**Hand-over after the customer visit: crop-spraying drone**

The customer makes spraying equipment and sells it through farm dealers to growers and spraying contractors. They want a battery-powered spraying drone that folds up for a pickup or small van. They expect to sell 500 a year at a middle price. Dealers must be able to repair it.

**Work**
- Carries 16 litres, 16 kg of liquid, and hovers full for 0.18 h on one charge.
- Uses packs the dealers already stock: 14 cells, 53.2 V, 22 Ah, 156 x 232 x 116 mm, 6.52 kg, with a two-pole 10 mm anti-spark plug.
- Lifts at least 1.7 times its full weight, for gusts.
- Sprays 5 L/min over a 7 m swath. Drop size must be adjustable in flight, independently of flow.

**Size and handling**
- Folded: 750 x 750 mm at most, and 700 mm high.
- Open: 2.2 x 2.2 m at most, because it starts from trailer decks.
- Ready to fly but without liquid: 25 kg at most, a two-person lift.
- One person opens it in two minutes with no tools and no loose parts. Battery changes also need no tools.
- It is filled by hose from a tank on the truck.

**Abuse**
- People will pick it up full by whatever sticks out, folded or not.
- Folded on a 10° slope, nothing may swing loose.
- It must take a level landing at twice its full weight.
- It meets dust, rain, sun, wash-down, pesticide and liquid fertiliser.

**The maker**

They have an assembly hall, a machine shop, sheet-metal work, welding, printing and a small composites room. Regular suppliers cover castings, forgings, every common plastics process, rubber, springs, extrusions, circuit boards, motors and finishing.

**Design reasoning**

## What 16 litres asks of the craft

At 22.8 kg ready to fly plus 16 kg of liquid, it takes off at 38.8 kg, or 381 N. The load cases are:

- **Hover:** 381 / 4 = 95 N per rotor. I size the structure for twice that, 190 N.
- **Landing at twice full weight:** 761 / 4 = 190 N per leg.
- **Two people lifting it full by opposite folded arms:** each holds 190 N. Less about 19 N for the arm itself, at 0.365 m from the hinge, that is 62 N m.
- **Energy:** 5,500 W for 0.18 h is 990 Wh, 85% of the pack's 1,170 Wh.

## Rotors, spray and fold decide each other

| Choice | Taken | Alternative | Why it loses |
|---|---|---|---|
| Rotors | Four of 914 mm, 2.62 m² of disc | Six of 667 mm, which fill the 2.2 m limit with 100 mm gaps | 2.10 m² needs 12% more ideal hover power, plus two more motors and hinges |
| Spray | Spinning disc | Pressure nozzles | Pressure changes flow and drop size together |
| Fold | Sideways, 135°, all in one sense | Downward | An atomizer reaching 291 mm below its arm would swing in to 358 - 291 = 67 mm from the centre, among the pumps |
| | | Upward | The same atomizer would point out to 649 mm, making the craft 918 mm wide |
| Hinge lock | Screw collar | One-sided latch | The latch's hook takes the whole opening load at one point; the collar's thread holds above, below and on the side away from the fold |

The four outer arms fold into a square round the body, with both blades of each propeller lying back along the arm. Open, neighbouring propellers clear each other by 104 mm. Two atomizers hang under the rear rotors.

## An arm that locks, folds and carries a hose

Each arm is 40 x 36 mm carbon-epoxy tube. The worst section is at the outer root clamp, where two 4.2 mm holes cut the top and bottom: 190 N x 572 mm / 1,857 mm³ = 59 MPa. Paper or cotton phenolic breaks at roughly 60 to 100 MPa in tension, too close for flight. Arms, legs and skids are therefore carbon-epoxy with most fibres lengthwise, which breaks at roughly 400 MPa, at a higher price. Two clamps 68 mm apart hold each tube between two 3 mm plates. A slot in the tube's end runs onto a cross screw and sets length and roll.

The pivot stands 9 mm off the arm's axis, toward the fold. That leaves room beside the tongue for an oval hole, through which an 8 mm hose and the leads pass. The tongue is 18 mm high and 15 mm wide round an 8 mm bore: 62 N m / 378 mm³ = 164 MPa in 6061-T6.

The collar slides 40.5 mm, the last 12 mm on a 1.5 mm thread, so it takes eight turns. It stays on the arm. Disc springs press the pivot's bushes with about 1,640 N, for roughly 2 N m of friction. A 2.9 kg rear arm on a 10° slope needs 2.9 x 9.81 x 0.33 x sin 10° = 1.6 N m. Wear eats that margin, so a hook-and-loop strap, whose sewn loop is glued round each inner arm, goes round the lamp of the arm folded beside it. Without any friction it would bear 1.6 N m / 0.41 m = 4 N. For flight it is wound up on the inner arm, as the model shows it.

## Torque where something turns

- **Rotors.** Direct drive, 100 rpm/V, so 0.095 N m per ampere. Hover needs 3.7 N m at 2,900 rpm against 4.5 rated. At 4,000 rpm the need is 6.9 N m, or 73 A, against 9.5 N m peak and a 100 A limit. Thrust there is (4,000 / 2,900)² = 1.9 times hover. Two 6001 bearings carry the 12 mm shaft; the lower takes the thrust.
- **Blades.** About 2.7 kN pulls on each root at 4,000 rpm. Over the eye's 146 mm² that is 18 MPa.
- **Atomizers.** At its unloaded 14,000 rpm the 72 mm disc would throw 0.05 kg/s at 53 m/s: 0.05 x 53 x 0.036 = 0.095 N m, against 0.15 rated. Laden, it turns slower and needs less.
- **Pumps.** 3 L/min at 3.5 bar is 17.5 W, or 0.056 N m at 3,000 rpm, against 0.16 rated.

## Tank as the battery's seat

The tank hangs between the legs on two rails, and the battery lies in a well on its top. Undo the strap and plug, lift the pack over the tray's lip and pull it out backwards. Twenty-seven blind inserts hold the tray, the clamps and all that is screwed under the tank, and the tank wall runs unbroken behind each. Shrinkage moves the inserts, so the tray has slots, and pumps, radar, flow meter and outlet have 6 mm holes for M4 screws.

The filler is at the front, with 91 mm between its neck and the body above. That suits a hose, not a can.

## Pieces, materials and processes

| Pieces | Material | Process, and what it asks |
|---|---|---|
| Arm, leg and skid tubes | Carbon-epoxy | Bought as rolled tube, sawn and jig-drilled under suction, cut edges sealed |
| Rail tubes, body plates | Phenolic laminate | Tubes sawn; plates routed |
| Hinge halves, collars | 6061-T6 | Turned, then milled |
| Root clamps, propeller hubs, hub bars | 6061-T6 | Milled from flat bar |
| Pod mounts, saddles | 6063-T6 | Sawn from extruded profile, so one constant section |
| Motor bases, bells, controller cases | A380 | Die-cast: 2,000 of each a year carry a tool; draft, and stock on turned seats |
| Brackets, controller plates, battery tray | 5052-H32 | Laser-cut; brackets and battery tray bent |
| Blades, leg sockets, tees, tank clamps, atomizer hoods | PA6-GF30 | Injection-moulded with draft |
| Canopy, lower shell | ASA | Vacuum-formed: cheap tools for 500 a year; 4° sides |
| Tank | HDPE | Rotomoulded: hollow, with a 3 mm wall and round edges |
| Rotor and atomizer shafts | 420 stainless | Turned, hardened, ground |
| Seals, boots | Foam, EPDM | Die-cut |

Bought: battery, motor cores and magnets, bearings, pumps, avionics, radar, connectors, fuses, straps and fasteners.

## Keeping liquid away from current

Liquid runs from the tank through a filter, two pumps and a flow meter to a tee at the front. One hose then goes up each side and enters the rear arm from outside the shells. Foam bungs close the arm tubes before the electronics bay. Carbon tube conducts, and the cut edge of its slot under each controller is only 1 mm from the supply pair. The braid that guards the leads at the hinge, which the model doesn't draw, must therefore run on through that slot. Each arm's supply pair ends in a keyed plug at the distribution board. The battery plug is the main switch and stop. It can't be reached safely between turning propellers, so a switch on the pilot's handset stops all drives too. It is guarded, since a slip in flight would bring the craft down.

## Building and repairing it

1. Fit root clamps, leg sockets and the distribution board to the bottom plate, then the inner arms with their fold straps slid on and glued, the lower shell and the top plate.
2. Build each side of the landing gear flat and push it into its sockets.
3. Equip the tank, then clamp it to the rails.
4. Build and run each motor on its own, then screw it to its pod. The controller slides 10 mm onto the phase plugs.
5. Hang the arms, fit the atomizers, plug in through the top plate's windows, close the canopy and fit the propellers.

A dealer can change a controller with its leads, or an outer arm, as a unit. A motor takes longer: the arm tube covers its screws, so controller, saddle and lamp come off and the pod slides from the tube first.

## Check against the brief

- **16 litres:** to be confirmed by filling.
- **0.18 h hover:** to be tested; at 5.5 kW the energy sum leaves 15% of the pack.
- **Given battery:** met for size and plug: 156 mm between tray tabs 159 mm apart, and a two-pole 10 mm anti-spark socket.
- **1.7 times full weight:** to be tested. 1.9 is calculated, but it draws 103 A x 1.9^1.5 / 4 = 67 A per controller, close to the 70 A supply limit. Even 1.7 asks 103 A x 1.7^1.5 = 228 A of the pack; the customer must say whether it gives that.
- **5 L/min:** not shown yet. Two pumps are meant to give 6 L/min, but the pressure lost in meter, hoses and drip valves has to be worked out.
- **7 m swath, drop size:** to be tested. Disc speed is set separately from the pumps.
- **Folded 750 x 750 x 700 mm:** met, 681 x 666 x 594 mm over blades and hubs.
- **Open 2.2 m:** met, 1.93 m.
- **25 kg:** to be confirmed by weighing; 22.8 kg is the design figure.
- **Two minutes to open:** to be tested with the four straps and with the rotor ties and collar catches that the model still lacks; 32 collar turns are the price of the lock. No tools or loose parts: met so far, and those ties and catches must keep to it.
- **Battery change without tools:** met; strap and plug open by hand, and the pack has 21 mm above it to clear a 7.5 mm lip.
- **Filling by hose:** met for a hose that bends into an 80 mm mouth with 91 mm above it; the customer's nozzle has to be tried.
- **Lifting full by the arms:** to be tested; the tongue is at 164 MPa, or 188 if held by the lamp. Lifting by a blade is missed: held halfway, 190 N x 195 mm / 163 mm³ is already 227 MPa just outside the root's eye, and moist PA6-GF30 breaks at roughly 100. It needs stronger blades, or grips if the customer agrees to them. Atomizers and skids are still to be worked out.
- **10° slope:** missed for the rotors; for the arms to be tested, with worn hinges and muddy straps. New springs should give 2 N m against 1.6, but a tenth of a millimetre of wear takes about a quarter of the friction, which is more than the margin. The straps hold without it: 4 N on 19 cm² of hook and loop is 0.2 N/cm², a small part of what clean tape bears. The folded rotors, though, turn freely on their bearings; they need a tie to the arm, which isn't in the model yet.
- **Landing:** to be tested. The legs reach about 75 MPa at a bolt hole, and the skids, which stand on their end sleeves, 190 N x 102 mm / 296 mm³ = 65 MPa. Landing on one skid first at most doubles both, to 150 and 130 MPa. That would break phenolic; carbon-epoxy's 400 MPa is 2.7 times the higher figure, less what the rim of a hole takes.
- **Weather and chemicals:** to be tested, above all where wet carbon tube can corrode the aluminium that holds it.
- **Dealer repair:** to be tested; a motor change is slow. So is a blown feed fuse: it is soldered under the distribution board, so canopy and top plate come off first.
- **Middle price:** not costed; suppliers' prices for 500 a year are needed before release.

Two more weak spots remain. Hand-tightening gives the collar roughly 1.3 kN, which won't keep the hinge faces fully shut at full thrust, so they need a fretting test. That movement could also unscrew the collar in flight, and a lock that can't turn back is missed. Its catch has to hold at whatever angle hand-tightening ends, let go to a gloved hand and clear the folded arm. The model doesn't have it, and the craft must not be released without it.

And four rotors leave no reserve if one stops, so overload is left to the controllers' current limits. Those can't stop a short in the lead before the controller, so each feed has a 125 A fuse under the distribution board. It carries three quarters of that, 94 A, for long, against the limit of 70 A, and blows only on a short. The current it can break must still be checked against what the pack gives into a short.

Since a stopped rotor drops the craft, the flight controller must keep it below 10 m and 7 m/s and inside the field marked before take-off. From there it falls 7 x √(2 x 10 / 9.81) = 10 m further on, so the manual must keep people out of the field and 20 m from its edge. Both are still to be shown.

design.py (build123d, millimetres) builds the pieces and their assembly, and ends with product, the parts list, where each made piece names the folder of its shop programs. Its other words: bodies: what moves as one, the first standing still; joins: how the copies of a body hold; joints: a tree, each at 0 in the pose drawn; stops: copies that meet at the end of a range; cables: drawn only; order: each copy with the way it comes from, and how far; show: about six seconds of the product at work; slings: cloth or cord fast to two bodies; carries: the load of its use; yearly: how many are made in a year; spec: the ratings, loads, sizes and flows of such a product; drives: what moves each axis; tools: tool points with their payload; balances: it walks, flies, swims or balances. Part 1 of 5:

FILE: design.py
"""The nose points to -y."""

import functools
from collections import namedtuple
from math import atan2, copysign, cos, degrees, radians, sin, sqrt, tan

from build123d import *


# A drilled hole: its mouth, direction, diameter and depth; a tapped one has the length of its thread too.
Bore = namedtuple("Bore", "at along d depth thread", defaults=[0])
PITCH = {2: 0.4, 2.5: 0.45, 3: 0.5, 4: 0.7, 5: 0.8, 6: 1, 8: 1.25}
UP, DOWN, SIDES = (0, 0, 1), (0, 0, -1), (1, -1)
CORNERS = [(1, 1), (-1, 1), (-1, -1), (1, -1)]
DRAFT = 1


def polar(radius, angle):
    return radius * cos(radians(angle)), radius * sin(radians(angle))


def lean(height, angle=DRAFT):
    return height * tan(radians(angle))


def mirrored(half):
    """The whole outline from its half on +x."""
    return [*half, *((-p[0], *p[1:]) for p in reversed(half))]


# ---- Axes
ARM_Z = 469
ARM_ANGLES = (-45, 45, 135, 225)  # front right, rear right, rear left, front left, as seen from the front
HINGE_R, PIVOT_OFFSET, FOLD = 358, 9, 135
DIHEDRAL, SOCKET_MID, ROTOR_X = 2, 62, 303  # the outer tube rises from the middle of its socket
BLADE_X, BLADE_Z, PROP_R = 38.5, 90.6, 457
TUBE_D, TUBE_BORE, SOCKET_D, MOULDED_SOCKET = 40, 36, 40.1, 40.3

# ---- Shells, about the arms' height
SHELL_WALL, SHELL_DRAFT, SEAM, SEAL_T = 2, 4, 1.5, 2.5
SHELL_X, SHELL_Y, SHELL_DIAGONAL, SHELL_CORNER, SHELL_EDGE = 153, 180, 169, 16, 7
BELLY, ROOF_EDGE = 38, 2.4
# Rows of the canopy's roof: y, crown height, then (x, z) of dome edge, step foot, scoop edge, bevel edge and shoulder.
ROOF = [
    (-195, 60, (54, 56), (64, 52), (68, 50), (72, 48), (168, 26)),
    (-150, 79, (78, 70), (86, 65), (89, 64), (93, 62), (168, 33)),
    (-105, 90, (90, 78), (98, 72), (101, 71), (105, 68), (168, 35)),
    (-55, 95, (82, 83), (91, 77), (104, 72), (114, 65), (168, 33)),
    (0, 95, (65, 86), (75, 79), (107, 71), (118, 63), (168, 29)),
    (55, 90, (38, 85), (50, 77), (106, 67), (113, 62), (168, 22)),
    (125, 76, (37, 73), (49, 65), (102, 55), (107, 51), (168, 12)),
    (195, 56, (37, 54), (49, 46), (98, 38), (103, 34), (168, 0)),
]
ARM_NOTCH, ARM_NOTCH_CORNER = 24, 8
CAMERA_HALF, CAMERA_TOP = 53, 56
GRIP_Y, GRIP_HALF, GRIP_DEPTH = -5, 34, 7
MAST_Y, MAST_PAD_Z, MAST_PAD_D, MAST_SCREW_X = 142, 74.3, 44, 14

# ---- Tank
TANK_WALL, TANK_ROUND, TANK_BELT, TANK_BOTTOM, PROW_BOTTOM = 3, 9, 262, 135, 221
# Corners of the tank's three faceted bodies, inside their rounding.
TANK_HULL = [(149, -92, 298), (124, -142, 298), (149, 177, 298), (116, 214, 298), (129, -168, 280),
             (156, -118, TANK_BELT), (129, -174, TANK_BELT), (156, 177, TANK_BELT), (121, 221, TANK_BELT),
             (123, -172, 218), (143, -118, 218), (152, -70, 218), (152, 177, 218), (119, 216, 218),
             (106, -40, TANK_BOTTOM), (110, 202, TANK_BOTTOM)]
TANK_PROW = [(92, -140, 294), (58, -186, 282), (94, -180, TANK_BELT), (56, -214, TANK_BELT), (92, -178, PROW_BOTTOM), (20, -198, PROW_BOTTOM), (85, -130, PROW_BOTTOM), (94, -135, TANK_BELT)]
TANK_DECK = [(44, -112, 311), (58, -135, 311), (58, -200, 311), (42, -217, 311), (44, -112, TANK_BELT), (60, -135, TANK_BELT), (60, -203, TANK_BELT), (43, -222, TANK_BELT), (40, -190, 232), (40, -130, 232)]
WELL_Z, WELL_X, WELL_Y, TANK_EDGE, DECK_SEAM_Y = 280, 92, -98, 6, -155
RECESS_Y, RECESS_GAP = 96, 15
FILLER_Y, FILLER_D, FILLER_TOP, FILLER_MOUTH, FILLER_STOCK = -165, 92, 340, 80, 0.5  # the stock is faced off, for the gasket
NECK_PITCH, NECK_RIDGE, NECK_CREST, NECK_START, NECK_TURNS = 6, 2.5, 98, 329, 1.5  # a coarse square thread, formed in the mould
OUTLET_Y, OUTLET_D, OUTLET_Z, OUTLET_MOUTH, OUTLET_EARS = 60, 40, 112, 28, [(22, 22), (-22, -22)]

# ---- Landing gear
SKID_X, SKID_Z, SKID_LENGTH, LEG_Y, SPLAY = 257, 20, 488, 70, 21.5
LEG_D, LEG_BORE = 18, 15

# ---- Blade: station, leading and trailing edge, pitch angle, thickness
BLADE = [(9, 11.5, -11.5, 0, 5), (26, 13, -13, 3, 5.4), (50, 21, -18, 15, 5.8), (85, 25, -27, 21, 5.5), (122, 26, -33, 20, 5), (155, 25, -32, 17, 4.8),
         (195, 24, -24, 14.5, 4.4), (255, 23, -17, 12, 3.8), (320, 22, -12, 9.5, 3.2), (378, 20, -7, 8, 2.6), (PROP_R - BLADE_X, 15, -2, 7.5, 2)]
BLADE_EDGE, ROOT_R, ROOT_T, ROOT_NECK, ROOT_WEB = 0.9, 14.5, 9.8, 19, 5.8
ROOT_WASHER, ROOT_RING, ROOT_CORD, ROOT_PLAY = 0.5, 17, 3, 0.2  # an O-ring in the hub, squeezed 20%, presses the root between two washers
ROOT_GROOVE = (8.2, 12, 0.8 * ROOT_CORD - ROOT_PLAY)  # radii and depth
ROOT_BOSS, ROOT_CORE = 28.2, (10.2, 11.5, 2.6)  # a thin ring on each side lets the eye freeze sound: radii and depth
SLEEVE_D, CHORD_STEPS = 12, [0, 0.1, 0.22, 0.37, 0.57, 0.79, 1]

# ---- Centre frame, about the arms' height
PLATE_T, PLATE_X, PLATE_Y, PLATE_DIAGONAL, CLAMP_Z = 3, 136, 146, 157, 26
DECK = CLAMP_Z + PLATE_T
CLAMP_STATIONS, CLAMP_T, CLAMP_SCREW_Y, CLAMP_PINCH_Y, CLAMP_EAR, CLAMP_SLIT, CLAMP_LEAD_IN = (80, 148), 10, 18, 29.5, 9, 2, 0.5
CLAMP_SHAPE = [(-24, -CLAMP_Z, 2), (22.5, -CLAMP_Z, 2), (22.5, -CLAMP_EAR, 3.2), (34.5, -CLAMP_EAR, 2), (34.5, CLAMP_EAR, 2), (22.5, CLAMP_EAR, 3.2), (22.5, CLAMP_Z, 2), (-24, CLAMP_Z, 2)]
CLAMP_BORES = [*(Bore((0, s * CLAMP_SCREW_Y, t * CLAMP_Z), (0, 0, -t), 4, 10.5, 8.5) for s, t in CORNERS),
               *(Bore((0, 0, t * CLAMP_Z), (0, 0, -t), 4, 7, 7) for t in SIDES),  # for the root screws
               Bore((0, CLAMP_PINCH_Y, -CLAMP_EAR), UP, 4, CLAMP_EAR, CLAMP_EAR), Bore((0, CLAMP_PINCH_Y, CLAMP_EAR), DOWN, 4.5, CLAMP_EAR)]
BRACKET_T, BRACKET_W, BRACKET_Y, BRACKET_X, BRACKET_SCREW_X, BRACKET_RISE, SHELL_SCREW_Z = 3, 14, 62, 122, 128, 22, 12
BOARD_T, PDB_X, PDB_Y, PDB_CORNER, PDB_T, PDB_STANDOFF = 1.6, 64, 39, 14, 2, 10
PDB_SCREWS = [*((57 * s, 27 * t) for s, t in CORNERS), *((0, 33 * s) for s in SIDES)]
PDB_TOP = -CLAMP_Z + PDB_STANDOFF + PDB_T
XT90_R, XT90_L, XT90_W, XT90_H, XT90_GRIP = 24, 18, 22, 11, 12
AUX_X = -54  # under the left window of the top plate
AUX_SPOTS = {name: (AUX_X, 9 * (k - 2)) for k, name in enumerate(("atomizer 1", "atomizer 2", "power module", "pump 1", "pump 2"))}
AUX_HALF, AUX_PINS, AUX_PIN_HOLE = 6.7, (4, -1), 1.8
FUSE_AT, FUSE_SIZE = (36, 20), (16, 9, 6)  # under the board, one in each corner
MAIN_PADS, MAIN_PAD_HOLE, XT90_PIN_R, XT90_PIN_Y, XT90_PIN_HOLE = [(48, 8), (48, -8)], 6.5, XT90_R + 5, 5.5, 4.5
HARNESS_Y = 80
LEAD_D, LEAD_BORE, KEY_HOLE, REAR_UNITS_Y = 20, 15, 5, 107
WINDOW_X, WINDOW_Y = (30, 66), 38
CAMERA_BACK, CAMERA_FRONT, CAMERA_SCREW_X, CAMERA_SCREW_Z, CAMERA_FOOT_Y = -150, -SHELL_Y, 20, 44, -134
CAMERA_GAP, CAMERA_TAPE, CAMERA_LAMP_X, CAMERA_EYE_Z = 1, 1.5, 36, 36
SIDE_Y, SIDE_Z, MAIN_LEAD_Y, MAIN_LEAD_D = -25, -14, 7, 9
MAIN_SCREW_Y, MAIN_EAR, MAIN_EAR_T = 22, (26.5, -6, 9), 3  # the main socket's ears: half span, lower and upper edge

# ---- Hinge: x runs outward from the pivot, and the arm folds to -y
FACE, LUG_HALF, LUG_R, PIN_D, BUSH_D, CHEEK_Z = 8, 9, 7.5, 6, 8, 20
PIVOT_L, PIVOT_TAIL, PIVOT_HEAD_T, PIVOT_POCKET = 32, 5, 2, 12.8  # the shoulder runs through both cheeks, and a nut is tightened against its end
BUSH_L, BUSH_FLANGE, PIVOT_SLEEVE_D, PIVOT_SLEEVE_L = 8, 1, 9, 3.5  # the sleeve slides in the upper cheek
SPRING_OD, SPRING_ID, SPRING_T, SPRING_NEST, SPRING_STACK = 12.5, 6.2, 0.7, 3, 4.4  # two nests face to face, 4.8 high when free and 4.2 when flat
SLOT_HALF, SPRING_SEAT = LUG_HALF + BUSH_FLANGE + 0.05, LUG_HALF + BUSH_FLANGE + PIVOT_SLEEVE_L
SPRING_CONE, PIVOT_HEAD_Z = SPRING_STACK / 2 - SPRING_NEST * SPRING_T, SPRING_SEAT + SPRING_STACK
PIVOT_SEAT = PIVOT_HEAD_Z - PIVOT_L
THREAD_R, THREAD_PITCH, HEAD_R, HEAD_END, SLEEVE_R, SLEEVE_END = 25, 1.5, 24, 12, 22.5, 90
FORK_END, FORK_SEAT, FORK_WINDOW, FORK_NOSE, FORK_THREAD, FORK_FLANGE = -88, -46, -38, -19, (-32.5, -20), (-39, -35)
FORK_FRONT = [(HEAD_R - 0.5, FACE), (HEAD_R, FACE - 0.5), (HEAD_R, FORK_THREAD[1]), (THREAD_R, FORK_THREAD[1] - 1), (THREAD_R, FORK_FLANGE[1]), (26.5, FORK_FLANGE[1]), (27, FORK_FLANGE[1] - 0.5), (27, FORK_FLANGE[0])]
FORK_R, FORK_STEP, FORK_FLUTES, FORK_FLUTE_DEPTH, FORK_FLUTE_END = 23, -70, 8, 1.2, -47
FORK_BACK = [(21.1, FORK_END), (21.6, FORK_END + 0.5), (21.6, FORK_STEP - 1.4), (FORK_R, FORK_STEP), (FORK_R, FORK_FLANGE[0]), (27, FORK_FLANGE[0])]
FORK_BORE = [(SOCKET_D / 2 + 0.7, FORK_END), (SOCKET_D / 2, FORK_END + 0.7), (SOCKET_D / 2, FORK_SEAT), (16, FORK_SEAT), (16, FORK_WINDOW)]
FORK_RELIEF_R, CABLE_Y, CABLE_HALF, NOTCH_R = 23.9, 9, 7.15, 5.2
FORK_SCREWS = (-64, -55)
FORK_BORES = [Bore((x, 0, s * FORK_R), (0, 0, -s), 4, 5, 5) for x in FORK_SCREWS for s in SIDES]
RING_LEAD_IN, LUG_LEAD_IN, OUTLET_LEAD_IN = 16, 2.2, 3.5  # the angle at which an O-ring is led on, and the two cones' lengths
LUG_OUT = [(SLEEVE_R - lean(LUG_LEAD_IN, RING_LEAD_IN), SLEEVE_END), (SLEEVE_R, SLEEVE_END - LUG_LEAD_IN), (SLEEVE_R, HEAD_END), (HEAD_R, HEAD_END), (HEAD_R, FACE)]
LUG_ROOM_R, LUG_FLOOR, SOCKET_HALF = 18.5, 16, SLEEVE_END - SOCKET_MID
LUG_OVAL, OVAL_CHAMFER = (8, 4.5, 17), 0.8  # y, half length and width of the cable hole
LUG_WINDOW, WINDOW_ANGLE = (62, 72, 8), 45  # ends and width of the two sight slots, and their angle from the top
WINDOW_BEVEL, WINDOW_BEVEL_ANGLE, LUG_SINK = 0.6, 30, 0.4  # the collar's O-ring is pushed on over their rims and the screw holes: depth and slope of the bevel, depth of the countersinks
COLLAR_R, COLLAR_L, COLLAR_LIP, COLLAR_THREAD, FLUTES, FLUTE_D, FLUTE_DEPTH, FLUTE_END = 28, 49.5, 44.5, 14, 12, 10, 1.4, 11
COLLAR_OUT = [(COLLAR_R - 0.8, 0), (COLLAR_R, 0.8), (COLLAR_R, COLLAR_LIP), (24.8, COLLAR_L)]
COLLAR_BORE = [(THREAD_R + 0.4, 0), (THREAD_R, 0.4), (THREAD_R, COLLAR_THREAD), (24.2, COLLAR_THREAD), (24.2, COLLAR_LIP), (22.6, COLLAR_LIP), (22.6, COLLAR_L)]
COLLAR_GROOVES = [(THREAD_R + 0.2, COLLAR_THREAD, COLLAR_THREAD + 3), (23.75, 46, 48)]  # thread relief, O-ring
COLLAR_TRAVEL = FACE + COLLAR_LIP - HEAD_END
LUG_SIDE_X, LUG_STOP_X = 83, FACE + COLLAR_L + 3.9
LUG_PINS = [(LUG_STOP_X, -1, 4), (LUG_SIDE_X, -1, 4), (LUG_SIDE_X, 1, 3)]  # place, side and thread: the first stops the collar, the last stands in the thinner upper wall
LUG_BORES = [*(Bore((LUG_SIDE_X, s * SLEEVE_R, lean(LUG_SIDE_X - SOCKET_MID, DIHEDRAL)), (0, -s, 0), 4, 5, 5) for s in SIDES), *(Bore((x, 0, s * SLEEVE_R), (0, 0, -s), d, 5, 5) for x, s, d in LUG_PINS)]
INNER_START, PIN_HOLE, BUNG = CLAMP_STATIONS[0] - 10, 4.2, (86, 96, 11.5)  # the bung's ends and its hole
HOSE_R, HOSE_HOLE, HOSE_SLANT = 215, 16, 55  # the hose enters an inner tube's side, outside the shells
FOLD_STRAP = (230, 20, 7)  # its place on an inner tube, its width, and its thickness when wound up

# ---- Pod: the origin is on the tube's axis under the rotor, x outward
TUBE_END, MOUNT_X, MOUNT_Y, MOUNT_TOP, MOUNT_FOOT, MOUNT_LIP = 44, (-43, 35), 25, 22.5, -14, 16
SIDE_SCREWS, SCALLOPS, SCALLOP, SCALLOP_Z, MOUNT_STOCK, MOUNT_LEAD_IN = (15, -34), (26, 2, -21), (13, 2.5, 0.8), 3, 0.3, 0.8
MOTOR_SCREWS, MOTOR_SEAT, MOTOR_DOWELS, DOWEL_Z = [(22 * s, 11.5 * t) for s, t in CORNERS], 20, [(0, 19.5 * s) for s in SIDES], 18
SADDLE_X, SADDLE_Z, SADDLE_SCREWS = (-40, 30), (-24, -15), [(-4 + 22 * s, 21.6 * t) for s, t in CORNERS]
DROP_X, DROP_D, LEAD_X, TRAY_HOLE, HOLDER_SCREW_X, HOLDER_PILOT = -2, 18, -136, 30, 39.5, 1.7
LEAD_SLOT = ((ROTOR_X + LEAD_X - 6, 0), (ROTOR_X + LEAD_X + 6, 0), 16)  # in the tube's top: an XT90 plug passes
HOLDER_WAYS = [(0, 1, 0), (0, -1, 0), DOWN]  # where the lamp holder's screws stand
SIDE_BORES = [Bore((x, s * MOUNT_Y, 0), (0, -s, 0), 4, 7, 7) for x in SIDE_SCREWS for s in SIDES]
MOUNT_BORES = [*SIDE_BORES, *(Bore((x, y, MOUNT_TOP), DOWN, 4.5, 4) for x, y in MOTOR_SCREWS), *(Bore((x, y, MOUNT_FOOT), UP, 3, 9.3, 8) for x, y in SADDLE_SCREWS)]
DOWEL_BORES = [Bore((x, y, MOUNT_TOP), DOWN, 3, MOUNT_TOP - DOWEL_Z + 0.8) for x, y in MOTOR_DOWELS]
SADDLE_BORES = [*(Bore((x, y, SADDLE_Z[0]), UP, 3.4, 10) for x, y in SADDLE_SCREWS), Bore((DROP_X, 0, SADDLE_Z[0]), UP, DROP_D, 8)]
HANGER_T, ROD_THREAD = 8, 24
HANGER_Z = SADDLE_Z[0] - HANGER_T
INNER_BORES = [*(Bore((x, 0, s * TUBE_D / 2), (0, 0, -s), PIN_HOLE, 4) for x in (*CLAMP_STATIONS, *(HINGE_R + x for x in FORK_SCREWS)) for s in SIDES),
               Bore((HOSE_R, TUBE_D / 2, 0), (0, -1, 0), HOSE_HOLE, 6)]
OUTER_BORES = [*(Bore((x, s * TUBE_D / 2, 0), (0, -s, 0), PIN_HOLE, 4) for x in (LUG_SIDE_X - SOCKET_MID, *(ROTOR_X + x for x in SIDE_SCREWS)) for s in SIDES),
               *(Bore((x - SOCKET_MID + s * lean(19, DIHEDRAL), 0, s * TUBE_D / 2), (0, 0, -s), d + 0.4, 4) for x, s, d in LUG_PINS),
               *(Bore((ROTOR_X + HOLDER_SCREW_X, y * TUBE_D / 2, z * TUBE_D / 2), (0, -y, -z), HOLDER_PILOT, 4) for _, y, z in HOLDER_WAYS),
               Bore((ROTOR_X + DROP_X, 0, -TUBE_D / 2), UP, DROP_D, 8)]
TRAY_T = 2
BASE_Z = MOUNT_TOP + TRAY_T
CASE_X, CASE_Y, CASE_TOP, CASE_WALL, FIN_TOP, FIN_PITCH = (-166, -60), 24, 41.5, 2, 54, 5
LABEL_X, LABEL_Y, LABEL_TOP = (LEAD_X - 18.5, LEAD_X + 18.5), 22, 55  # the block between the fins, which covers the link's capacitors
CASE_SCREWS = [(x, s * 19.3) for x in (-160.5, -65.5) for s in SIDES]
ESC_X, ESC_Y, ESC_NOTCH, ESC_SCREWS, PAD_X, PAD_T, PAD_GAP = (-160, -72), 20, (-155, 14), (-156.5, -76), (-119, -82), 1.25, 1
ESC_Z = CASE_TOP - CASE_WALL - PAD_GAP
PHASE_Y, PHASE_Z, PHASE_D, BASE_HOLE, CASE_HOLE = (-10, 0, 10), 33.5, 5, 6, 8
BULLET_D, BULLET_PIN, BULLET_L, BULLET_CUP, SUPPLY_Y, SUPPLY_HOLE, PHASE_MOUTH = 6.5, 5.5, 10, 4.5, 4.7, 4, CASE_X[1] - 1.7
LINK_D, LINK_H, LINK_SPOTS = 10, 12.5, [(LEAD_X + 9.2 * s, 11.5 * k) for s in SIDES for k in (-1, 0, 1)]  # six capacitors stand on the board's back
THROTTLE_PORT, LAMP_PORT = (LEAD_X - 7, 0), (LEAD_X + 7, 0)
HIGH_X, PHASE_X, LOW_X, PHASE_ROWS = -108.2, -98.8, -89.4, (-12.5, 0, 12.5)  # the half bridges and the pads between them
CASE_BORES = [*(Bore((x, y, CASE_TOP), DOWN, 3.4, 18) for x, y in CASE_SCREWS), *(Bore((x, 0, ESC_Z), UP, 3, 7.5, 6) for x in ESC_SCREWS),
              *(Bore((CASE_X[1], y, PHASE_Z), (-1, 0, 0), CASE_HOLE, 4) for y in PHASE_Y)]
BAND_X, BAND_W, BAND_R, BAND_BEAD = CASE_SCREWS[0][0], 11, 22.4, 4.5
BAND_BORES = [Bore((0, y, MOUNT_TOP), DOWN, 3, 8.8, 7) for _, y in CASE_SCREWS[:2]]
LAMP_WEB, LAMP_BOARD_X, LAMP_FRONT, LENS_END, LAMP_SCREW_Y, LAMP_BOARD_D, LAMP_HOLE = 47, 50, 51, 66, 12, 35, 8
LAMP_FLOOR, LAMP_FILLETS, LENS_FILLET = TUBE_END + 1, (1.3, 1), 2  # the socket's floor stands off the tube's end, so that its fillet clears it; radii behind and before the web
LAMP_BORES = [Bore((HOLDER_SCREW_X, y * 22.75, z * 22.75), (0, -y, -z), HOLDER_PILOT, 4) for _, y, z in HOLDER_WAYS]

# ---- Motor and propeller hub
BASE_R, BASE_RIM, BASE_FLOOR, BASE_SEAT, TOWER_R, TOWER_TOP, STATOR_SEAT = 56, 42, 28, 31, 18, 64.5, 47
BEARING_D, BEARING_W, SHAFT_D, BEARING_Z = 28, 8, 12, (33, 55)
BEARING_TOP, N7, H7, WAVE_H = BEARING_Z[1] + BEARING_W, 0.01, 0.01, 1.4  # what an N7 seat takes off the radius and an H7 seat adds
BEARING_STOP, WAVE_SEAT, TOWER_BORE = BEARING_Z[0] + BEARING_W, BEARING_Z[1] - WAVE_H, 12.3
# The lower bearing is pressed to its shoulder and takes the thrust; the upper one slides, and a wave washer preloads the pair.
BASE_BORE = [(BEARING_D / 2 + 0.8, BASE_Z), (BEARING_D / 2 + 0.05, BASE_Z + 1.5), (BEARING_D / 2 + 0.05, BEARING_Z[0]), (BEARING_D / 2 - N7, BEARING_Z[0] + 0.3), (BEARING_D / 2 - N7, BEARING_STOP),
             (TOWER_BORE, BEARING_STOP), (TOWER_BORE, WAVE_SEAT)]
TOWER_SEAT = [(BEARING_D / 2 + 0.5, TOWER_TOP), (BEARING_D / 2 + H7, TOWER_TOP - 1), (BEARING_D / 2 + H7, WAVE_SEAT), (TOWER_BORE, WAVE_SEAT)]
CIRCLIP_GROOVE = (14.7, BEARING_Z[0] - 1.3, BEARING_Z[0])
BASE_BORES = [*(Bore((x, y, BASE_Z), UP, 4, 7, 7) for x, y in MOTOR_SCREWS), *(Bore((x, y, BASE_Z), UP, 3.1, 4) for x, y in MOTOR_DOWELS),
              *(Bore((-BASE_R, y, PHASE_Z), (1, 0, 0), BASE_HOLE, 5.5) for y in PHASE_Y)]
PLUG_X, PLUG_COLLAR, PLUG_FOOT, PLUG_PEGS, PEG_D = (CASE_X[1] + 0.2, -BASE_R), 9, (-44, BASE_FLOOR - 0.1), [(-BASE_R, 10 * s) for s in SIDES], 4  # the phase plugs' holder
PLUG_STROKE = 10  # the controller slides so far onto the phase plugs
STATOR_R, STACK, SLOTS, POLES, AIR_GAP = 50, (48, 63), 36, 42, 0.5
BELL_R, YOKE_R, YOKE_Z, SPIGOT_Z, BELL_Z, BELL_PAD, BELL_SLOTS = 55, 52.7, (44.5, 69), 66, (72, 74), 76, 16
SKIRT_R, SLOT_CUTTER, SLOT_W, SLOT_CENTRE = 50.8, 20, 3.5, 58.6  # the skirt's inside; the air slots are sawn through it
HUB_SCREWS, PILOT_D, PILOT_TOP, SHAFT_END = [(14 * s, 10 * t) for s, t in CORNERS], 18, 79, BEARING_Z[0] + 0.3
SHAFT_BORE = Bore((0, 0, SHAFT_END), UP, 6, 15.5, 12.5)
SHAFT_OUT = [(SHAFT_D / 2 - 0.5, SHAFT_END), (SHAFT_D / 2, SHAFT_END + 1.2), (SHAFT_D / 2, BELL_PAD), (PILOT_D / 2 - 0.01, BELL_PAD), (PILOT_D / 2 - 0.01, PILOT_TOP - 0.5), (PILOT_D / 2 - 0.5, PILOT_TOP)]
SPACER_D = (16, 12.2)
HUB_X, HUB_Y, HUB_CORNER, HUB_BLOCK, HUB_SEAT, BAR_T, BAR_HOLE, WASHER_T = 57, 16.5, 13, 23.5, 84, 12, 13, 1
BAR_CHAMFER, BAR_SPOT_D, BAR_SPOT = 0.8, 14, 1.5
HUB_DECK, BAR_Z = BLADE_Z - ROOT_T / 2 - ROOT_WASHER - ROOT_PLAY, BLADE_Z + ROOT_T / 2 + ROOT_WASHER

# ---- Atomizer, under the pod's origin
ROD_D, ROD_BORE, ROD_END, ROD_SCREW_Z = 25, 19, -140, -102
HOOD_BORE, HOOD_THROAT = ROD_D + 0.05, -147  # the hood's neck is moulded small and bored straight
ROD_TOP = [(ROD_THREAD / 2 - 1, SADDLE_Z[0] - 0.5), (ROD_THREAD / 2, SADDLE_Z[0] - 1.5), (ROD_THREAD / 2, HANGER_Z), (14, HANGER_Z), (14, HANGER_Z - 3)]
ROD_LOW = [(ROD_D / 2 - 0.5, ROD_END), (ROD_D / 2, ROD_END + 0.5), (ROD_D / 2, HANGER_Z - 3), (14, HANGER_Z - 3)]
ROD_RELIEF = (10.9, HANGER_Z, HANGER_Z + 2)
NECK_TOP, HOOD_RIM, COVER_Z, CAN_TOP, CAN_FLANGE, CAN_END, CAN_R, HEAD_BOTTOM = -90, -188, -180, -185, -238, -242, 21, -272
HOOD_SCREWS, HOOD_SEAT, HOOD_POCKET, HEAD_ANGLES = [polar(26.5, a) for a in (0, 120, 240)], -175, 7, range(0, 360, 72)
HEAD_SCREWS = [polar(25, a) for a in HEAD_ANGLES]
FEED_X, SPIN_BEARING_Z, SPIN_BEARING_D, SPIN_STACK = -25.4, (-233, -192), 15, (-226, -196)
CAN_ROOM, SPIN_WAVE_H = 18, 1
SPIN_WAVE_SEAT = SPIN_BEARING_Z[1] + 5 + SPIN_WAVE_H  # the upper bearing slides in the cover, under a wave washer
COVER_OUT = [(CAN_ROOM - 0.6, SPIN_BEARING_Z[1]), (CAN_ROOM - 0.02, SPIN_BEARING_Z[1] + 0.6), (CAN_ROOM - 0.02, CAN_TOP), (29.7, CAN_TOP), (30, CAN_TOP + 0.3), (30, COVER_Z)]
COVER_BORE = [(8, SPIN_BEARING_Z[1]), (7.5 + H7 / 2, SPIN_BEARING_Z[1] + 0.5), (7.5 + H7 / 2, SPIN_WAVE_SEAT), (5.5, SPIN_WAVE_SEAT), (5.5, SPIN_WAVE_SEAT + 1)]
COVER_LEAD, COVER_LEAD_D, COVER_NOTCH = (13, 0), 6, 10.4
COVER_ANGLES, COVER_SCREW_Z = (45, 135, 270), -188.5  # uneven, so the cover fits only with its notch over the hose
COVER_BORES, COVER_HOLES = ([Bore((*polar(r, a), COVER_SCREW_Z), (*polar(-1, a), 0), *size) for a in COVER_ANGLES] for r, size in ((CAN_ROOM, (3, 7.3, 6)), (CAN_R, (3.2, 4))))
CAN_OUT = [(CAN_R - 0.3, CAN_TOP), (CAN_R, CAN_TOP - 0.3), (CAN_R, CAN_FLANGE), (28.6, CAN_FLANGE), (29, CAN_FLANGE - 0.4), (29, CAN_END)]
CAN_BORE = [(CAN_ROOM + 0.3, CAN_TOP), (CAN_ROOM, CAN_TOP - 0.3), (CAN_ROOM, SPIN_STACK[0]), (17, SPIN_STACK[0]), (17, SPIN_BEARING_Z[0] + 5), (7.8, SPIN_BEARING_Z[0] + 5), (7.5 - N7 / 2, SPIN_BEARING_Z[0] + 4.6),
            (7.5 - N7 / 2, SPIN_BEARING_Z[0]), (6.3, SPIN_BEARING_Z[0]), (6.3, CAN_END)]
CAN_FLAT, CAN_FLAT_TOP, VALVE_H = 19.5, -202, 16  # the flat leaves room for the valve and the hose's clamp
SEAL_FLOOR = CAN_END + 7.5  # the 6 x 16 x 7 shaft seal is pressed with its back to this floor, so that its lip faces the liquid
SEAL_SEAT = [(8.3, CAN_END), (8, CAN_END + 1), (8, SEAL_FLOOR), (6.3, SEAL_FLOOR)]
CAN_BORES = [*(Bore((x, y, CAN_END), UP, 3.2, 5) for x, y in HEAD_SCREWS), Bore((FEED_X, 0, CAN_END), UP, 5, 5, 5)]
DISC_Z, DISC_HUB, DISC_D, SHROUD_D, SPINDLE_END, SPINDLE_D, SPINDLE_FLAT = -283, -278, 72, 88, -291, 4, 1.5
SPINDLE_SHOULDER = DISC_HUB + WASHER_T  # the disc's hub is clamped between two wide steel washers
SPINDLE_OUT = [(SPINDLE_D / 2 - 0.5, SPINDLE_END), (SPINDLE_D / 2, SPINDLE_END + 0.5), (SPINDLE_D / 2, SPINDLE_SHOULDER), (2.8, SPINDLE_SHOULDER), (3, SPINDLE_SHOULDER + 0.6), (3, SPIN_BEARING_Z[0] + 5), (4, SPIN_BEARING_Z[0] + 5),
               (4, SPIN_BEARING_Z[1]), (3, SPIN_BEARING_Z[1]), (3, SPIN_BEARING_Z[1] + 4.5), (2.7, SPIN_BEARING_Z[1] + 4.8)]

# ---- Landing gear: z runs up a leg from its skid, x outward
LEG_TOP = (ARM_Z - DECK - SKID_Z) / cos(radians(SPLAY))
TEE_R, TEE_FLAT, TEE_GAP, TEE_BAR, STUB_GAP = 12, 11, 0.3, 15, 9.5
SKID_TEE_STEM, SKID_BOLTS, RAIL_BOLTS, RAILS = 43, (0, 22, 36), (-7.5, 7.5), (60, 249)
LEG_SEAT, SOCKET_L, SOCKET_BOLT, SOCKET_FLANGE, SOCKET_BORE = 8, 46, 36, 3.5, LEG_D + 0.04  # the socket is moulded small and bored straight
SOCKET_SCREWS = [(11 * s, 18 * t) for s, t in CORNERS]
TEE_BOLTS = (*SKID_BOLTS, *(rail + b for rail in RAILS for b in RAIL_BOLTS))  # the first goes through the skid
LEG_BORES = [*(Bore((LEG_D / 2, 0, z), (-1, 0, 0), 3.2, 19) for z in TEE_BOLTS[1:]), Bore((0, LEG_D / 2, LEG_TOP - SOCKET_BOLT), (0, -1, 0), 3.2, 19)]
SKID_BORES = [Bore((s * LEG_Y, LEG_D / 2, 0), (0, -1, 0), 3.2, 19) for s in SIDES]
SLEEVE_OD, SLEEVE_BORE, SLEEVE_L, CLIP_Z, CLIP_X, LEAD_CLIPS = 40, 18.05, 150, 200, -15.5, (215, 345)
STRAP_HOLE = 5  # leaves room for the stray of the tank's inserts
STRAP_Y, STRAP_SPAN, STRAP_W, HOLDER_L, HOLDER_Y = 35, 15.5, 14, 32, -11
RAIL_TEE_STEM = LEG_Y - STRAP_Y - STRAP_W / 2 - 0.2  # it ends at a tank clamp
SKID_TEE_BORE, RAIL_TEE_BORE = LEG_D + 0.02, LEG_D + 0.1  # a rail is bonded into its tees
HOLDER_WALL, HOLDER_CORNER, HOLDER_FILLET = 2.4, 1.7, 1.2  # the hollow's corners along the rail, and at its floor
HOLDER_SHAPE = [(-9, 9, 5), (9, 12, 5), (42, -17, 3), (43, -30, 3), (30, -46, 3), (14, -33, 3), (-7, -11, 5)]

# ---- On the tank
INSERT_L, INSERT_FLANGE, INSERT_WAIST, INSERT_FLOOR, LEVEL_HOLE = 10, 2, (5.5, -6, -4), -8.5, 12
POCKET_D, POCKET_L, INSERT_BOSS = 6.6, INSERT_L + 1, (6.5, -13.8, 3.3, 1.4)  # an insert's blind pocket, and the wall over it: radius, end, rounding and root
UNDER = TANK_BOTTOM - TANK_ROUND - INSERT_FLANGE
BATTERY_X, BATTERY_Y, BATTERY_H, BATTERY_TRAY_T, BELT_Y = 78, (-92, 140), 116, 1.5, (12, 37)
BATTERY_Z = WELL_Z + INSERT_FLANGE + BATTERY_TRAY_T
TRAY_SCREWS, TRAY_TABS, TRAY_TAB_H = [(35 * s, 24 + 98 * t) for s, t in CORNERS], ((-80, -10), (60, 130)), 14
# As the tank shrinks, its inserts stray by 2.5 over the tray's length and by 1.5 under a unit. Slots and wide holes take that up, under flanged heads.
TRAY_SCREW_W, TRAY_SCREW_SLIDE, UNIT_HOLE, FLANGE_D = 5.5, 1, 6, 9.4  # a slot's width and its extra length each way
TRAY_SCREW_L, UNIT_SCREW_L = 10, 12
TRAY_LIP_HALF, TRAY_LIP_H, TRAY_LIP_Y = 40, 9, BATTERY_Y[1] + 3
PUMP_X, PUMP_Y, PUMP_DROP, PUMP_FEET = 68, 150, 27, [(31 * s, 20 * t) for s, t in CORNERS]
RADAR_Y, RADAR_EARS, METER_Y, METER_EARS, LEVEL_AT = 150, [(0, 46), (0, -46)], 10, [(14, 16), (-14, -16)], (45, 30)
TEE_AT, TEE_EAR = (0, -201, 201), (14, -189)
CAP_R, CAP_Z, CAP_WALL, GASKET_T, GASKET_D, TETHER_W, TETHER_T = 52.5, (326, 345), 3, 3, (93.4, 85), 16, 2
CAP_BORE, CAP_ROOT, CAP_RELIEFS = (93.5, 93.2), 99.6, ((CAP_Z[0], 328.2), (336.6, 340.1))
CAP_GROOVE, CAP_CUTTER, CAP_TURNS, CAP_START = 3.5, 12, 2.5, NECK_START - NECK_PITCH + 0.35  # drawn tight, the play lies over the neck's ridge
CAP_STARTS = ((326, 30, 102), (335.4, 264, 338))  # the thread's blunt ends: height, from and to an angle
KNOB_H, KNOB_NECK, KNOB_GROOVE, VENT_D = 4.5, 8.4, 2.5, 4  # the tether's eye turns in the knob's neck


# ======== Features that many pieces share
def outline(points, plane=Plane.XY):
    """A closed sketch through points (x, y), or (x, y, radius) at a rounded corner."""
    if sum(a[0] * b[1] - a[1] * b[0] for a, b in zip(points, [*points[1:], points[0]])) < 0:
        points = points[::-1]
    with BuildSketch(plane) as sketch:
        Polygon(*(p[:2] for p in points), align=None)
        for x, y, radius in (p for p in points if len(p) == 3):
            fillet(sketch.vertices().sort_by_distance((x, y, 0))[0], radius)
    return sketch.sketch


def panel(x0, x1, y0, y1, radius=0, plane=Plane.XY):
    """A rectangle between two x and two y, with rounded corners."""
    return outline([(*p, radius) if radius else p for p in ((x0, y0), (x1, y0), (x1, y1), (x0, y1))], plane)


def disc(d, x=0, y=0, plane=Plane.XY):
    with BuildSketch(plane) as sketch:
        with Locations((x, y)):
            Circle(d / 2)
    return sketch.sketch


def slot(a, b, width, plane=Plane.XY):
    """A slot with round ends about the points a and b."""
    with BuildSketch(plane) as sketch:
        SlotCenterPoint(((a[0] + b[0]) / 2, (a[1] + b[1]) / 2), b, width)
    return sketch.sketch


def level(z):
    return Plane.XY.offset(z)


def across(x):
    """The plane square to x, with y and z as its axes."""
    return Plane.YZ.offset(x)


def about_z(profile):
    """The half section of a round piece on the z axis, from points (radius, z)."""
    return outline(profile, Plane.XZ)


def about_x(profile):
    """The half section of a round piece on the x axis, from points (radius, x)."""
    return outline([(p[1], p[0], *p[2:]) for p in profile])


def rod(d, start, end):
    way = Vector(end) - Vector(start)
    return Solid.make_cylinder(d / 2, way.length, Plane(start, z_dir=way))


def cone(d0, d1, start, end):
    way = Vector(end) - Vector(start)
    return Solid.make_cone(d0 / 2, d1 / 2, way.length, Plane(start, z_dir=way))


def block(x0, x1, y0, y1, z0, z1):
    return Solid.make_box(x1 - x0, y1 - y0, z1 - z0, Plane((x0, y0, z0)))


def rib(rows, thick):
    """A rib along x through rows (z, from, to); it thins by its draft from the first row."""
    halves = [thick / 2 - lean(abs(z - rows[0][0]), 0.7) for z, _, _ in rows]
    return Solid.make_loft([Wire.make_polygon([(x0, -y, z), (x1, -y, z), (x1, y, z), (x0, y, z)]) for (z, x0, x1), y in zip(rows, halves)], True)


def drills(bores):
    """The room that each hole takes: its thread at the major diameter, the core beyond it and the drill's point."""
    rooms = []
    for at, along, d, depth, thread in bores:
        core = (d - PITCH[d]) / 2 if thread else d / 2
        wall = [(d / 2, thread), (core, thread)] if 0 < thread < depth else [(d / 2, depth)] if thread else []
        side = [(0, 0), (d / 2, 0), *wall, (core, depth), (0, depth + core / tan(radians(59)))]
        section = Face(Wire.make_polygon([(r, 0, z) for r, z in side]))
        rooms.append(Plane(at, z_dir=along).location * Solid.revolve(section, 360, Axis.Z))
    return rooms


# ======== Shells
def shell_plan(inset, z):
    """The eight-sided plan of both shells at the height z from their seam."""
    inset += lean(abs(z), SHELL_DRAFT)
    x, y, both = SHELL_X - inset, SHELL_Y - inset, (SHELL_DIAGONAL - inset) * sqrt(2)
    half = [(both - y, -y), (x, x - both), (x, both - x), (both - y, y)]
    return outline(mirrored([(*p, SHELL_CORNER + lean(80, SHELL_DRAFT) - inset) for p in half]), level(z))


def roof_section(row, drop):
    y, crown, *edges = row
    at = lambda x, z: Vector(x, y, z - drop)
    sides = []
    for s in SIDES:
        dome, foot, scoop, bevel, shoulder = (at(s * (x - drop / 5), z) for x, z in edges)
        sag = Vector(0, 0, abs(scoop.X - foot.X) / 40)
        sides.append([Edge.make_line(dome, foot), Edge.make_three_point_arc(foot, (foot + scoop) / 2 - sag, scoop), Edge.make_line(scoop, bevel),
                      Edge.make_three_point_arc(bevel, (bevel + shoulder) / 2 + Vector(0, 0, 1.5), shoulder), Edge.make_line(shoulder, at(shoulder.X, -40))])
    x, z, wide = edges[0][0] - drop / 5, edges[0][1], edges[-1][0] - drop / 5
    return Face(Wire([Edge.make_three_point_arc(at(-x, z), at(0, crown + drop / 15), at(x, z)), *sides[0], Edge.make_line(at(wide, -40), at(-wide, -40)), *sides[1][::-1]]))


@functools.cache
def canopy_body(inset, foot=SEAM / 2):
    """The canopy as a solid, or with inset its inside, which is the forming tool."""
    with BuildPart() as part:
        loft([shell_plan(inset - 2 * lean(max(-foot, 0), SHELL_DRAFT), foot), shell_plan(inset, 110)])
        loft([roof_section(row, 1.1 * inset) for row in ROOF], mode=Mode.INTERSECT)
        if not inset:
            fillet(part.edges(Select.NEW), ROOF_EDGE)
        for s in SIDES:  # finger grips in both shoulders
            x = SHELL_X - GRIP_DEPTH - inset
            half = GRIP_HALF + inset / 4
            grip = [(s * x, GRIP_Y - half, 10 + inset), (s * x, GRIP_Y + half, 10 + inset), (s * (x + 24), GRIP_Y + half + 42), (s * (x + 24), GRIP_Y - half - 42)]
            loft([outline([(p[0] + s * out, *p[1:]) for p in grip], level(z)) for z, out in ((10 - inset / 3, 8), (22 - inset / 3, 0), (70, -lean(48, SHELL_DRAFT)))], ruled=True, mode=Mode.SUBTRACT)
        top = MAST_PAD_Z - inset
        add(cone(MAST_PAD_D + 36 - inset, MAST_PAD_D - inset, (0, MAST_Y, top - 20), (0, MAST_Y, top)) & loft([shell_plan(inset + 4, 0), shell_plan(inset + 4, 110)], mode=Mode.PRIVATE))
    return part.part


@functools.cache
def belly_body(inset, foot=SEAM / 2):
    """The lower shell as a solid, or with inset its inside."""
    with BuildPart() as part:
        loft([shell_plan(inset, inset - BELLY), shell_plan(inset - 2 * lean(max(-foot, 0), SHELL_DRAFT), -foot)])
        fillet(part.faces().sort_by(Axis.Z)[0].edges(), SHELL_EDGE - inset)
    return part.part


# ======== Tank
def faceted(corners, radius):
    with BuildPart() as part:
        ConvexPolyhedron(mirrored(corners))
        offset(amount=radius, kind=Kind.ARC)
    return part.part


def leg_x(z):
    """How far a leg's axis stands from the middle at the height z."""
    return SKID_X - lean(z - SKID_Z, SPLAY)


@functools.cache
def leg_recess(side, inset):
    """The room for two legs and their rail in the tank's flank."""
    x = lambda z: leg_x(z) - (RECESS_GAP - TANK_ROUND) / cos(radians(SPLAY))
    corners = [(side * (x(z) + out), s * (RECESS_Y - TANK_ROUND + out / 10 + (z - 200) / 50), z) for z in (200, 340) for out in (0, 70) for s in SIDES]
    with BuildPart() as part:
        ConvexPolyhedron(corners)
        offset(amount=TANK_ROUND + inset, kind=Kind.ARC)
    return part.part


@functools.cache
def tank_body(inset):
    """The tank as a solid, or with inset the room in it."""
    floor, r = WELL_Z + TANK_ROUND, TANK_ROUND
    neck = OUTLET_D / 2 - inset
    neck_end = [(neck, OUTLET_Z + inset)] if inset else [(neck - lean(OUTLET_LEAD_IN, RING_LEAD_IN), OUTLET_Z, 0.5), (neck, OUTLET_Z + OUTLET_LEAD_IN, 2)]
    well = [(WELL_X - r + out, y, floor + rise) for out, rise in ((0, 0), (30, 50)) for y in (WELL_Y + r - rise / 15, 300)]
    with BuildPart() as part:
        for corners in (TANK_HULL, TANK_PROW, TANK_DECK):
            add(faceted(corners, r - inset))
        if inset:  # the melt rounds off behind the deck
            fillet([edge for edge in part.edges(Select.NEW) if edge.center().Y > DECK_SEAM_Y], inset)
        add([faceted(well, r + inset), leg_recess(1, inset), leg_recess(-1, inset)], mode=Mode.SUBTRACT)
        fillet(part.edges(Select.NEW), TANK_EDGE - inset)
        add([rod(FILLER_D - 2 * inset, (0, FILLER_Y, 300), (0, FILLER_Y, FILLER_TOP + FILLER_STOCK - inset)), Pos(0, OUTLET_Y) * turned([(0, OUTLET_Z + inset), *neck_end, (neck, 150), (0, 150)])])
        if inset:
            fillet(part.edges(Select.NEW), inset)
    return part.part


# ======== Blade
def chord_line(row, hand):
    """Points along a section's mean line from nose to tail, each with its half thickness."""
    x, lead, trail, angle, thick = row
    camber = (lead - trail) * angle / 600
    shape = ((0, 0), (0.06, 0.5), (0.17, 0.88), (0.33, 1), (0.55, 0.82), (0.78, 0.45), (1, 0))
    spot = lambda f: lead + f * (trail - lead)
    return [(Vector(x, hand * spot(f), lean(spot(f), angle) + 4 * camber * f * (1 - f)), Vector(0, 0, (BLADE_EDGE + full * (thick - BLADE_EDGE)) / 2)) for f, full in shape]


def aerofoil(row, hand):
    line = chord_line(row, hand)
    upper, lower = ([mid + s * half for mid, half in line] for s in SIDES)
    return Wire([Edge.make_spline(upper, parameters=CHORD_STEPS), Edge.make_line(upper[-1], lower[-1]), Edge.make_spline(lower, parameters=CHORD_STEPS), Edge.make_line(lower[0], upper[0])])


@functools.cache
def blade(hand):
    """A blade along +x about its bolt; hand 1 turns anticlockwise."""
    with BuildPart() as part:
        with BuildSketch():
            with BuildLine():
                ThreePointArc((0, ROOT_R), (-ROOT_R, 0), (0, -ROOT_R))
                Line((0, -ROOT_R), (ROOT_NECK, -ROOT_R))
                ThreePointArc((ROOT_NECK, -ROOT_R), (ROOT_NECK + ROOT_R, 0), (ROOT_NECK, ROOT_R))
                Line((ROOT_NECK, ROOT_R), (0, ROOT_R))
            make_face()
        extrude(amount=ROOT_WEB / 2, both=True, taper=DRAFT)
        add(Solid.make_loft([aerofoil(row, hand) for row in BLADE]))
        add([cone(ROOT_BOSS, ROOT_BOSS - 0.2, (0, 0, 0), (0, 0, s * ROOT_T / 2)) for s in SIDES])  # the eye: 146 mm2 for 2.7 kN at 4,000 rpm, the controller's limit
        inner, outer, deep = ROOT_CORE
        for s in SIDES:
            revolve(about_z([(inner - 0.05, s * ROOT_T / 2), (outer + 0.05, s * ROOT_T / 2), (outer, s * (ROOT_T / 2 - deep)), (inner, s * (ROOT_T / 2 - deep))]), Axis.Z, mode=Mode.SUBTRACT)
        add([cone(SLEEVE_D + 0.2, SLEEVE_D + 0.3, (0, 0, 0), (0, 0, s * ROOT_T / 2)) for s in SIDES], mode=Mode.SUBTRACT)
    return part.part


# ======== Where the links stand
BODY = Pos(0, 0, ARM_Z)
ARMS = [Rot(0, 0, angle) * BODY for angle in ARM_ANGLES]
HINGES = [arm * Pos(HINGE_R, 0, 0) for arm in ARMS]
OUTERS = [hinge * Pos(0, -PIVOT_OFFSET, 0) * Rot(0, 0, -FOLD) * Pos(0, PIVOT_OFFSET, 0) for hinge in HINGES]
SOCKET = Pos(SOCKET_MID, 0, 0) * Rot(0, -DIHEDRAL, 0)
TUBES = [outer * SOCKET for outer in OUTERS]
PODS = [tube * Pos(ROTOR_X, 0, 0) for tube in TUBES]
HUBS = [pod * Rot(0, 0, 90) for pod in PODS]
FRONT, REAR = (0, 3), (1, 2)  # the rear arms carry atomizers
SPRAYERS = [PODS[k] for k in REAR]
FLANKS = [Rot(0, 0, angle) * Pos(SKID_X, 0, SKID_Z) * Rot(0, -SPLAY, 0) for angle in (0, 180)]
LEGS = [flank * Pos(0, s * LEG_Y, 0) for flank in FLANKS for s in SIDES]
SOCKETS = [leg * Pos(0, 0, LEG_TOP) for leg in LEGS]
PUMPS = [Pos(s * PUMP_X, PUMP_Y, UNDER) for s in SIDES]
HERE, FLIP = Location(), Rot(180, 0, 0)


def facing(at, way, x=None):
    """A place at a point, with its z along way."""
    return Plane(at, x_dir=x, z_dir=way).location


def at_mouth(bore, out=0):
    """Where the head of a screw in this hole bears, out from its mouth."""
    return facing(Vector(bore.at) - Vector(bore.along) * out, -Vector(bore.along))


def point(frame, *xyz):
    return tuple((frame * Pos(*xyz)).position)


def heading(frame, *xyz):
    return tuple((Vector(point(frame, *xyz)) - frame.position).normalized())


def on_skirt(side, y, z):
    """A place on a shell's flat side, its z pointing out of the wall."""
    slope = SHELL_DRAFT if z > 0 else -SHELL_DRAFT
    return facing((side * (SHELL_X - lean(abs(z), SHELL_DRAFT)), y, z), (side * cos(radians(slope)), 0, sin(radians(slope))), (0, side, 0))


def hole_at(place, d, depth=4):
    return Bore(tuple(place.position), heading(place, 0, 0, -1), d, depth)


CANOPY_SCREWS, BELLY_SCREWS = ([on_skirt(s, t * BRACKET_Y, z) for s, t in CORNERS] for z in (SHELL_SCREW_Z, -SHELL_SCREW_Z))
MAIN_SOCKET, AERIAL = (on_skirt(s, SIDE_Y, SIDE_Z) for s in SIDES)
MAIN_BRACKETS = [SIDE_Y + s * MAIN_SCREW_Y for s in SIDES]  # two more shell brackets tie the main socket to the bottom plate
MAIN_SCREWS = [on_skirt(1, y, -SHELL_SCREW_Z) for y in MAIN_BRACKETS]
CANOPY_BORES = [*(hole_at(at, 3.4) for at in CANOPY_SCREWS), *(Bore((x, MAST_Y, MAST_PAD_Z), DOWN, d, 4) for x, d in ((-MAST_SCREW_X, 3.4), (0, 8), (MAST_SCREW_X, 3.4)))]
BELLY_BORES = [*(hole_at(at, 3.4) for at in BELLY_SCREWS + MAIN_SCREWS), hole_at(AERIAL, 6.5), *(hole_at(MAIN_SOCKET * Pos(s * MAIN_LEAD_Y, 0, 0), MAIN_LEAD_D + 1) for s in SIDES)]
LEG_WINDOWS = [(s * (leg_x(ARM_Z - DECK) + 8), t * LEG_Y) for s, t in CORNERS]
LEG_WINDOW = (25, 23, 12)  # half length, half width, corner

BOOT_HALF, BOOT_CORNER, BOOT_T, BOOT_HOLE, BOOT_SLIT = 30, 17, 2, (13.2, 12.3), (19.4, 2.4)  # half axes of its hole, half length and width of the slit for the socket's ribs
CLAMP_SCREWS = [point(arm, r, s * CLAMP_SCREW_Y, 0)[:2] for arm in ARMS for r in CLAMP_STATIONS for s in SIDES]
PINCH_SCREWS = [point(arm, r, CLAMP_PINCH_Y, 0)[:2] for arm in ARMS for r in CLAMP_STATIONS]
ROOT_SCREWS, ROOT_HEAD_HOLE = [point(arm, r, 0, 0)[:2] for arm in ARMS for r in CLAMP_STATIONS], 8.5
FOOT_SCREWS = [(s * leg_x(ARM_Z - DECK) + x, t * LEG_Y + y) for s, t in CORNERS for x, y in SOCKET_SCREWS]
BRACKET_SCREWS = [(s * BRACKET_SCREW_X, t * BRACKET_Y) for s, t in CORNERS]
CAMERA_FEET = [(s * CAMERA_SCREW_X, CAMERA_FOOT_Y) for s in SIDES]
BOTTOM_HOLES = {4.5: CLAMP_SCREWS + FOOT_SCREWS, 3.4: BRACKET_SCREWS + [(BRACKET_SCREW_X, y) for y in MAIN_BRACKETS] + PDB_SCREWS, ROOT_HEAD_HOLE: ROOT_SCREWS}
TOP_HOLES = {4.5: CLAMP_SCREWS, 3.4: BRACKET_SCREWS + CAMERA_FEET, KEY_HOLE: PINCH_SCREWS, ROOT_HEAD_HOLE: ROOT_SCREWS}
TANK_STRAPS = [flank * facing((0, s * STRAP_Y, RAILS[1]), (1, 0, 0), (0, 1, 0)) for flank in FLANKS for s in SIDES]
# The tank's inserts, each at its seat with z pointing out of the wall.
FLANK_SEATS = [strap * Pos(0, s * STRAP_SPAN, -RECESS_GAP) for strap in TANK_STRAPS for s in SIDES]
WELL_SEATS = [Pos(x, y, WELL_Z) for x, y in TRAY_SCREWS]
UNDER_SEATS = [Pos(x0 + x, y0 + y, UNDER + INSERT_FLANGE) * FLIP for x0, y0, feet in ((PUMP_X, PUMP_Y, PUMP_FEET), (-PUMP_X, PUMP_Y, PUMP_FEET), (0, RADAR_Y, RADAR_EARS), (0, METER_Y, METER_EARS), (0, OUTLET_Y, OUTLET_EARS)) for x, y in feet]
UNDER_SEATS.append(Pos(*TEE_EAR, PROW_BOTTOM - TANK_ROUND) * FLIP)
SEATS = FLANK_SEATS + WELL_SEATS + UNDER_SEATS
LEVEL_SEAT = Pos(*LEVEL_AT, UNDER + INSERT_FLANGE) * FLIP
LEVEL_BORE = hole_at(LEVEL_SEAT, LEVEL_HOLE, 5)


# ======== Body
def arm_notches():
    """The openings for the four arms, half in each shell."""
    return [extrude(panel(-ARM_NOTCH, ARM_NOTCH, -ARM_NOTCH, ARM_NOTCH, ARM_NOTCH_CORNER, across(SHELL_DIAGONAL - 12)), 20, mode=Mode.PRIVATE).rotate(Axis.Z, a) for a in ARM_ANGLES]
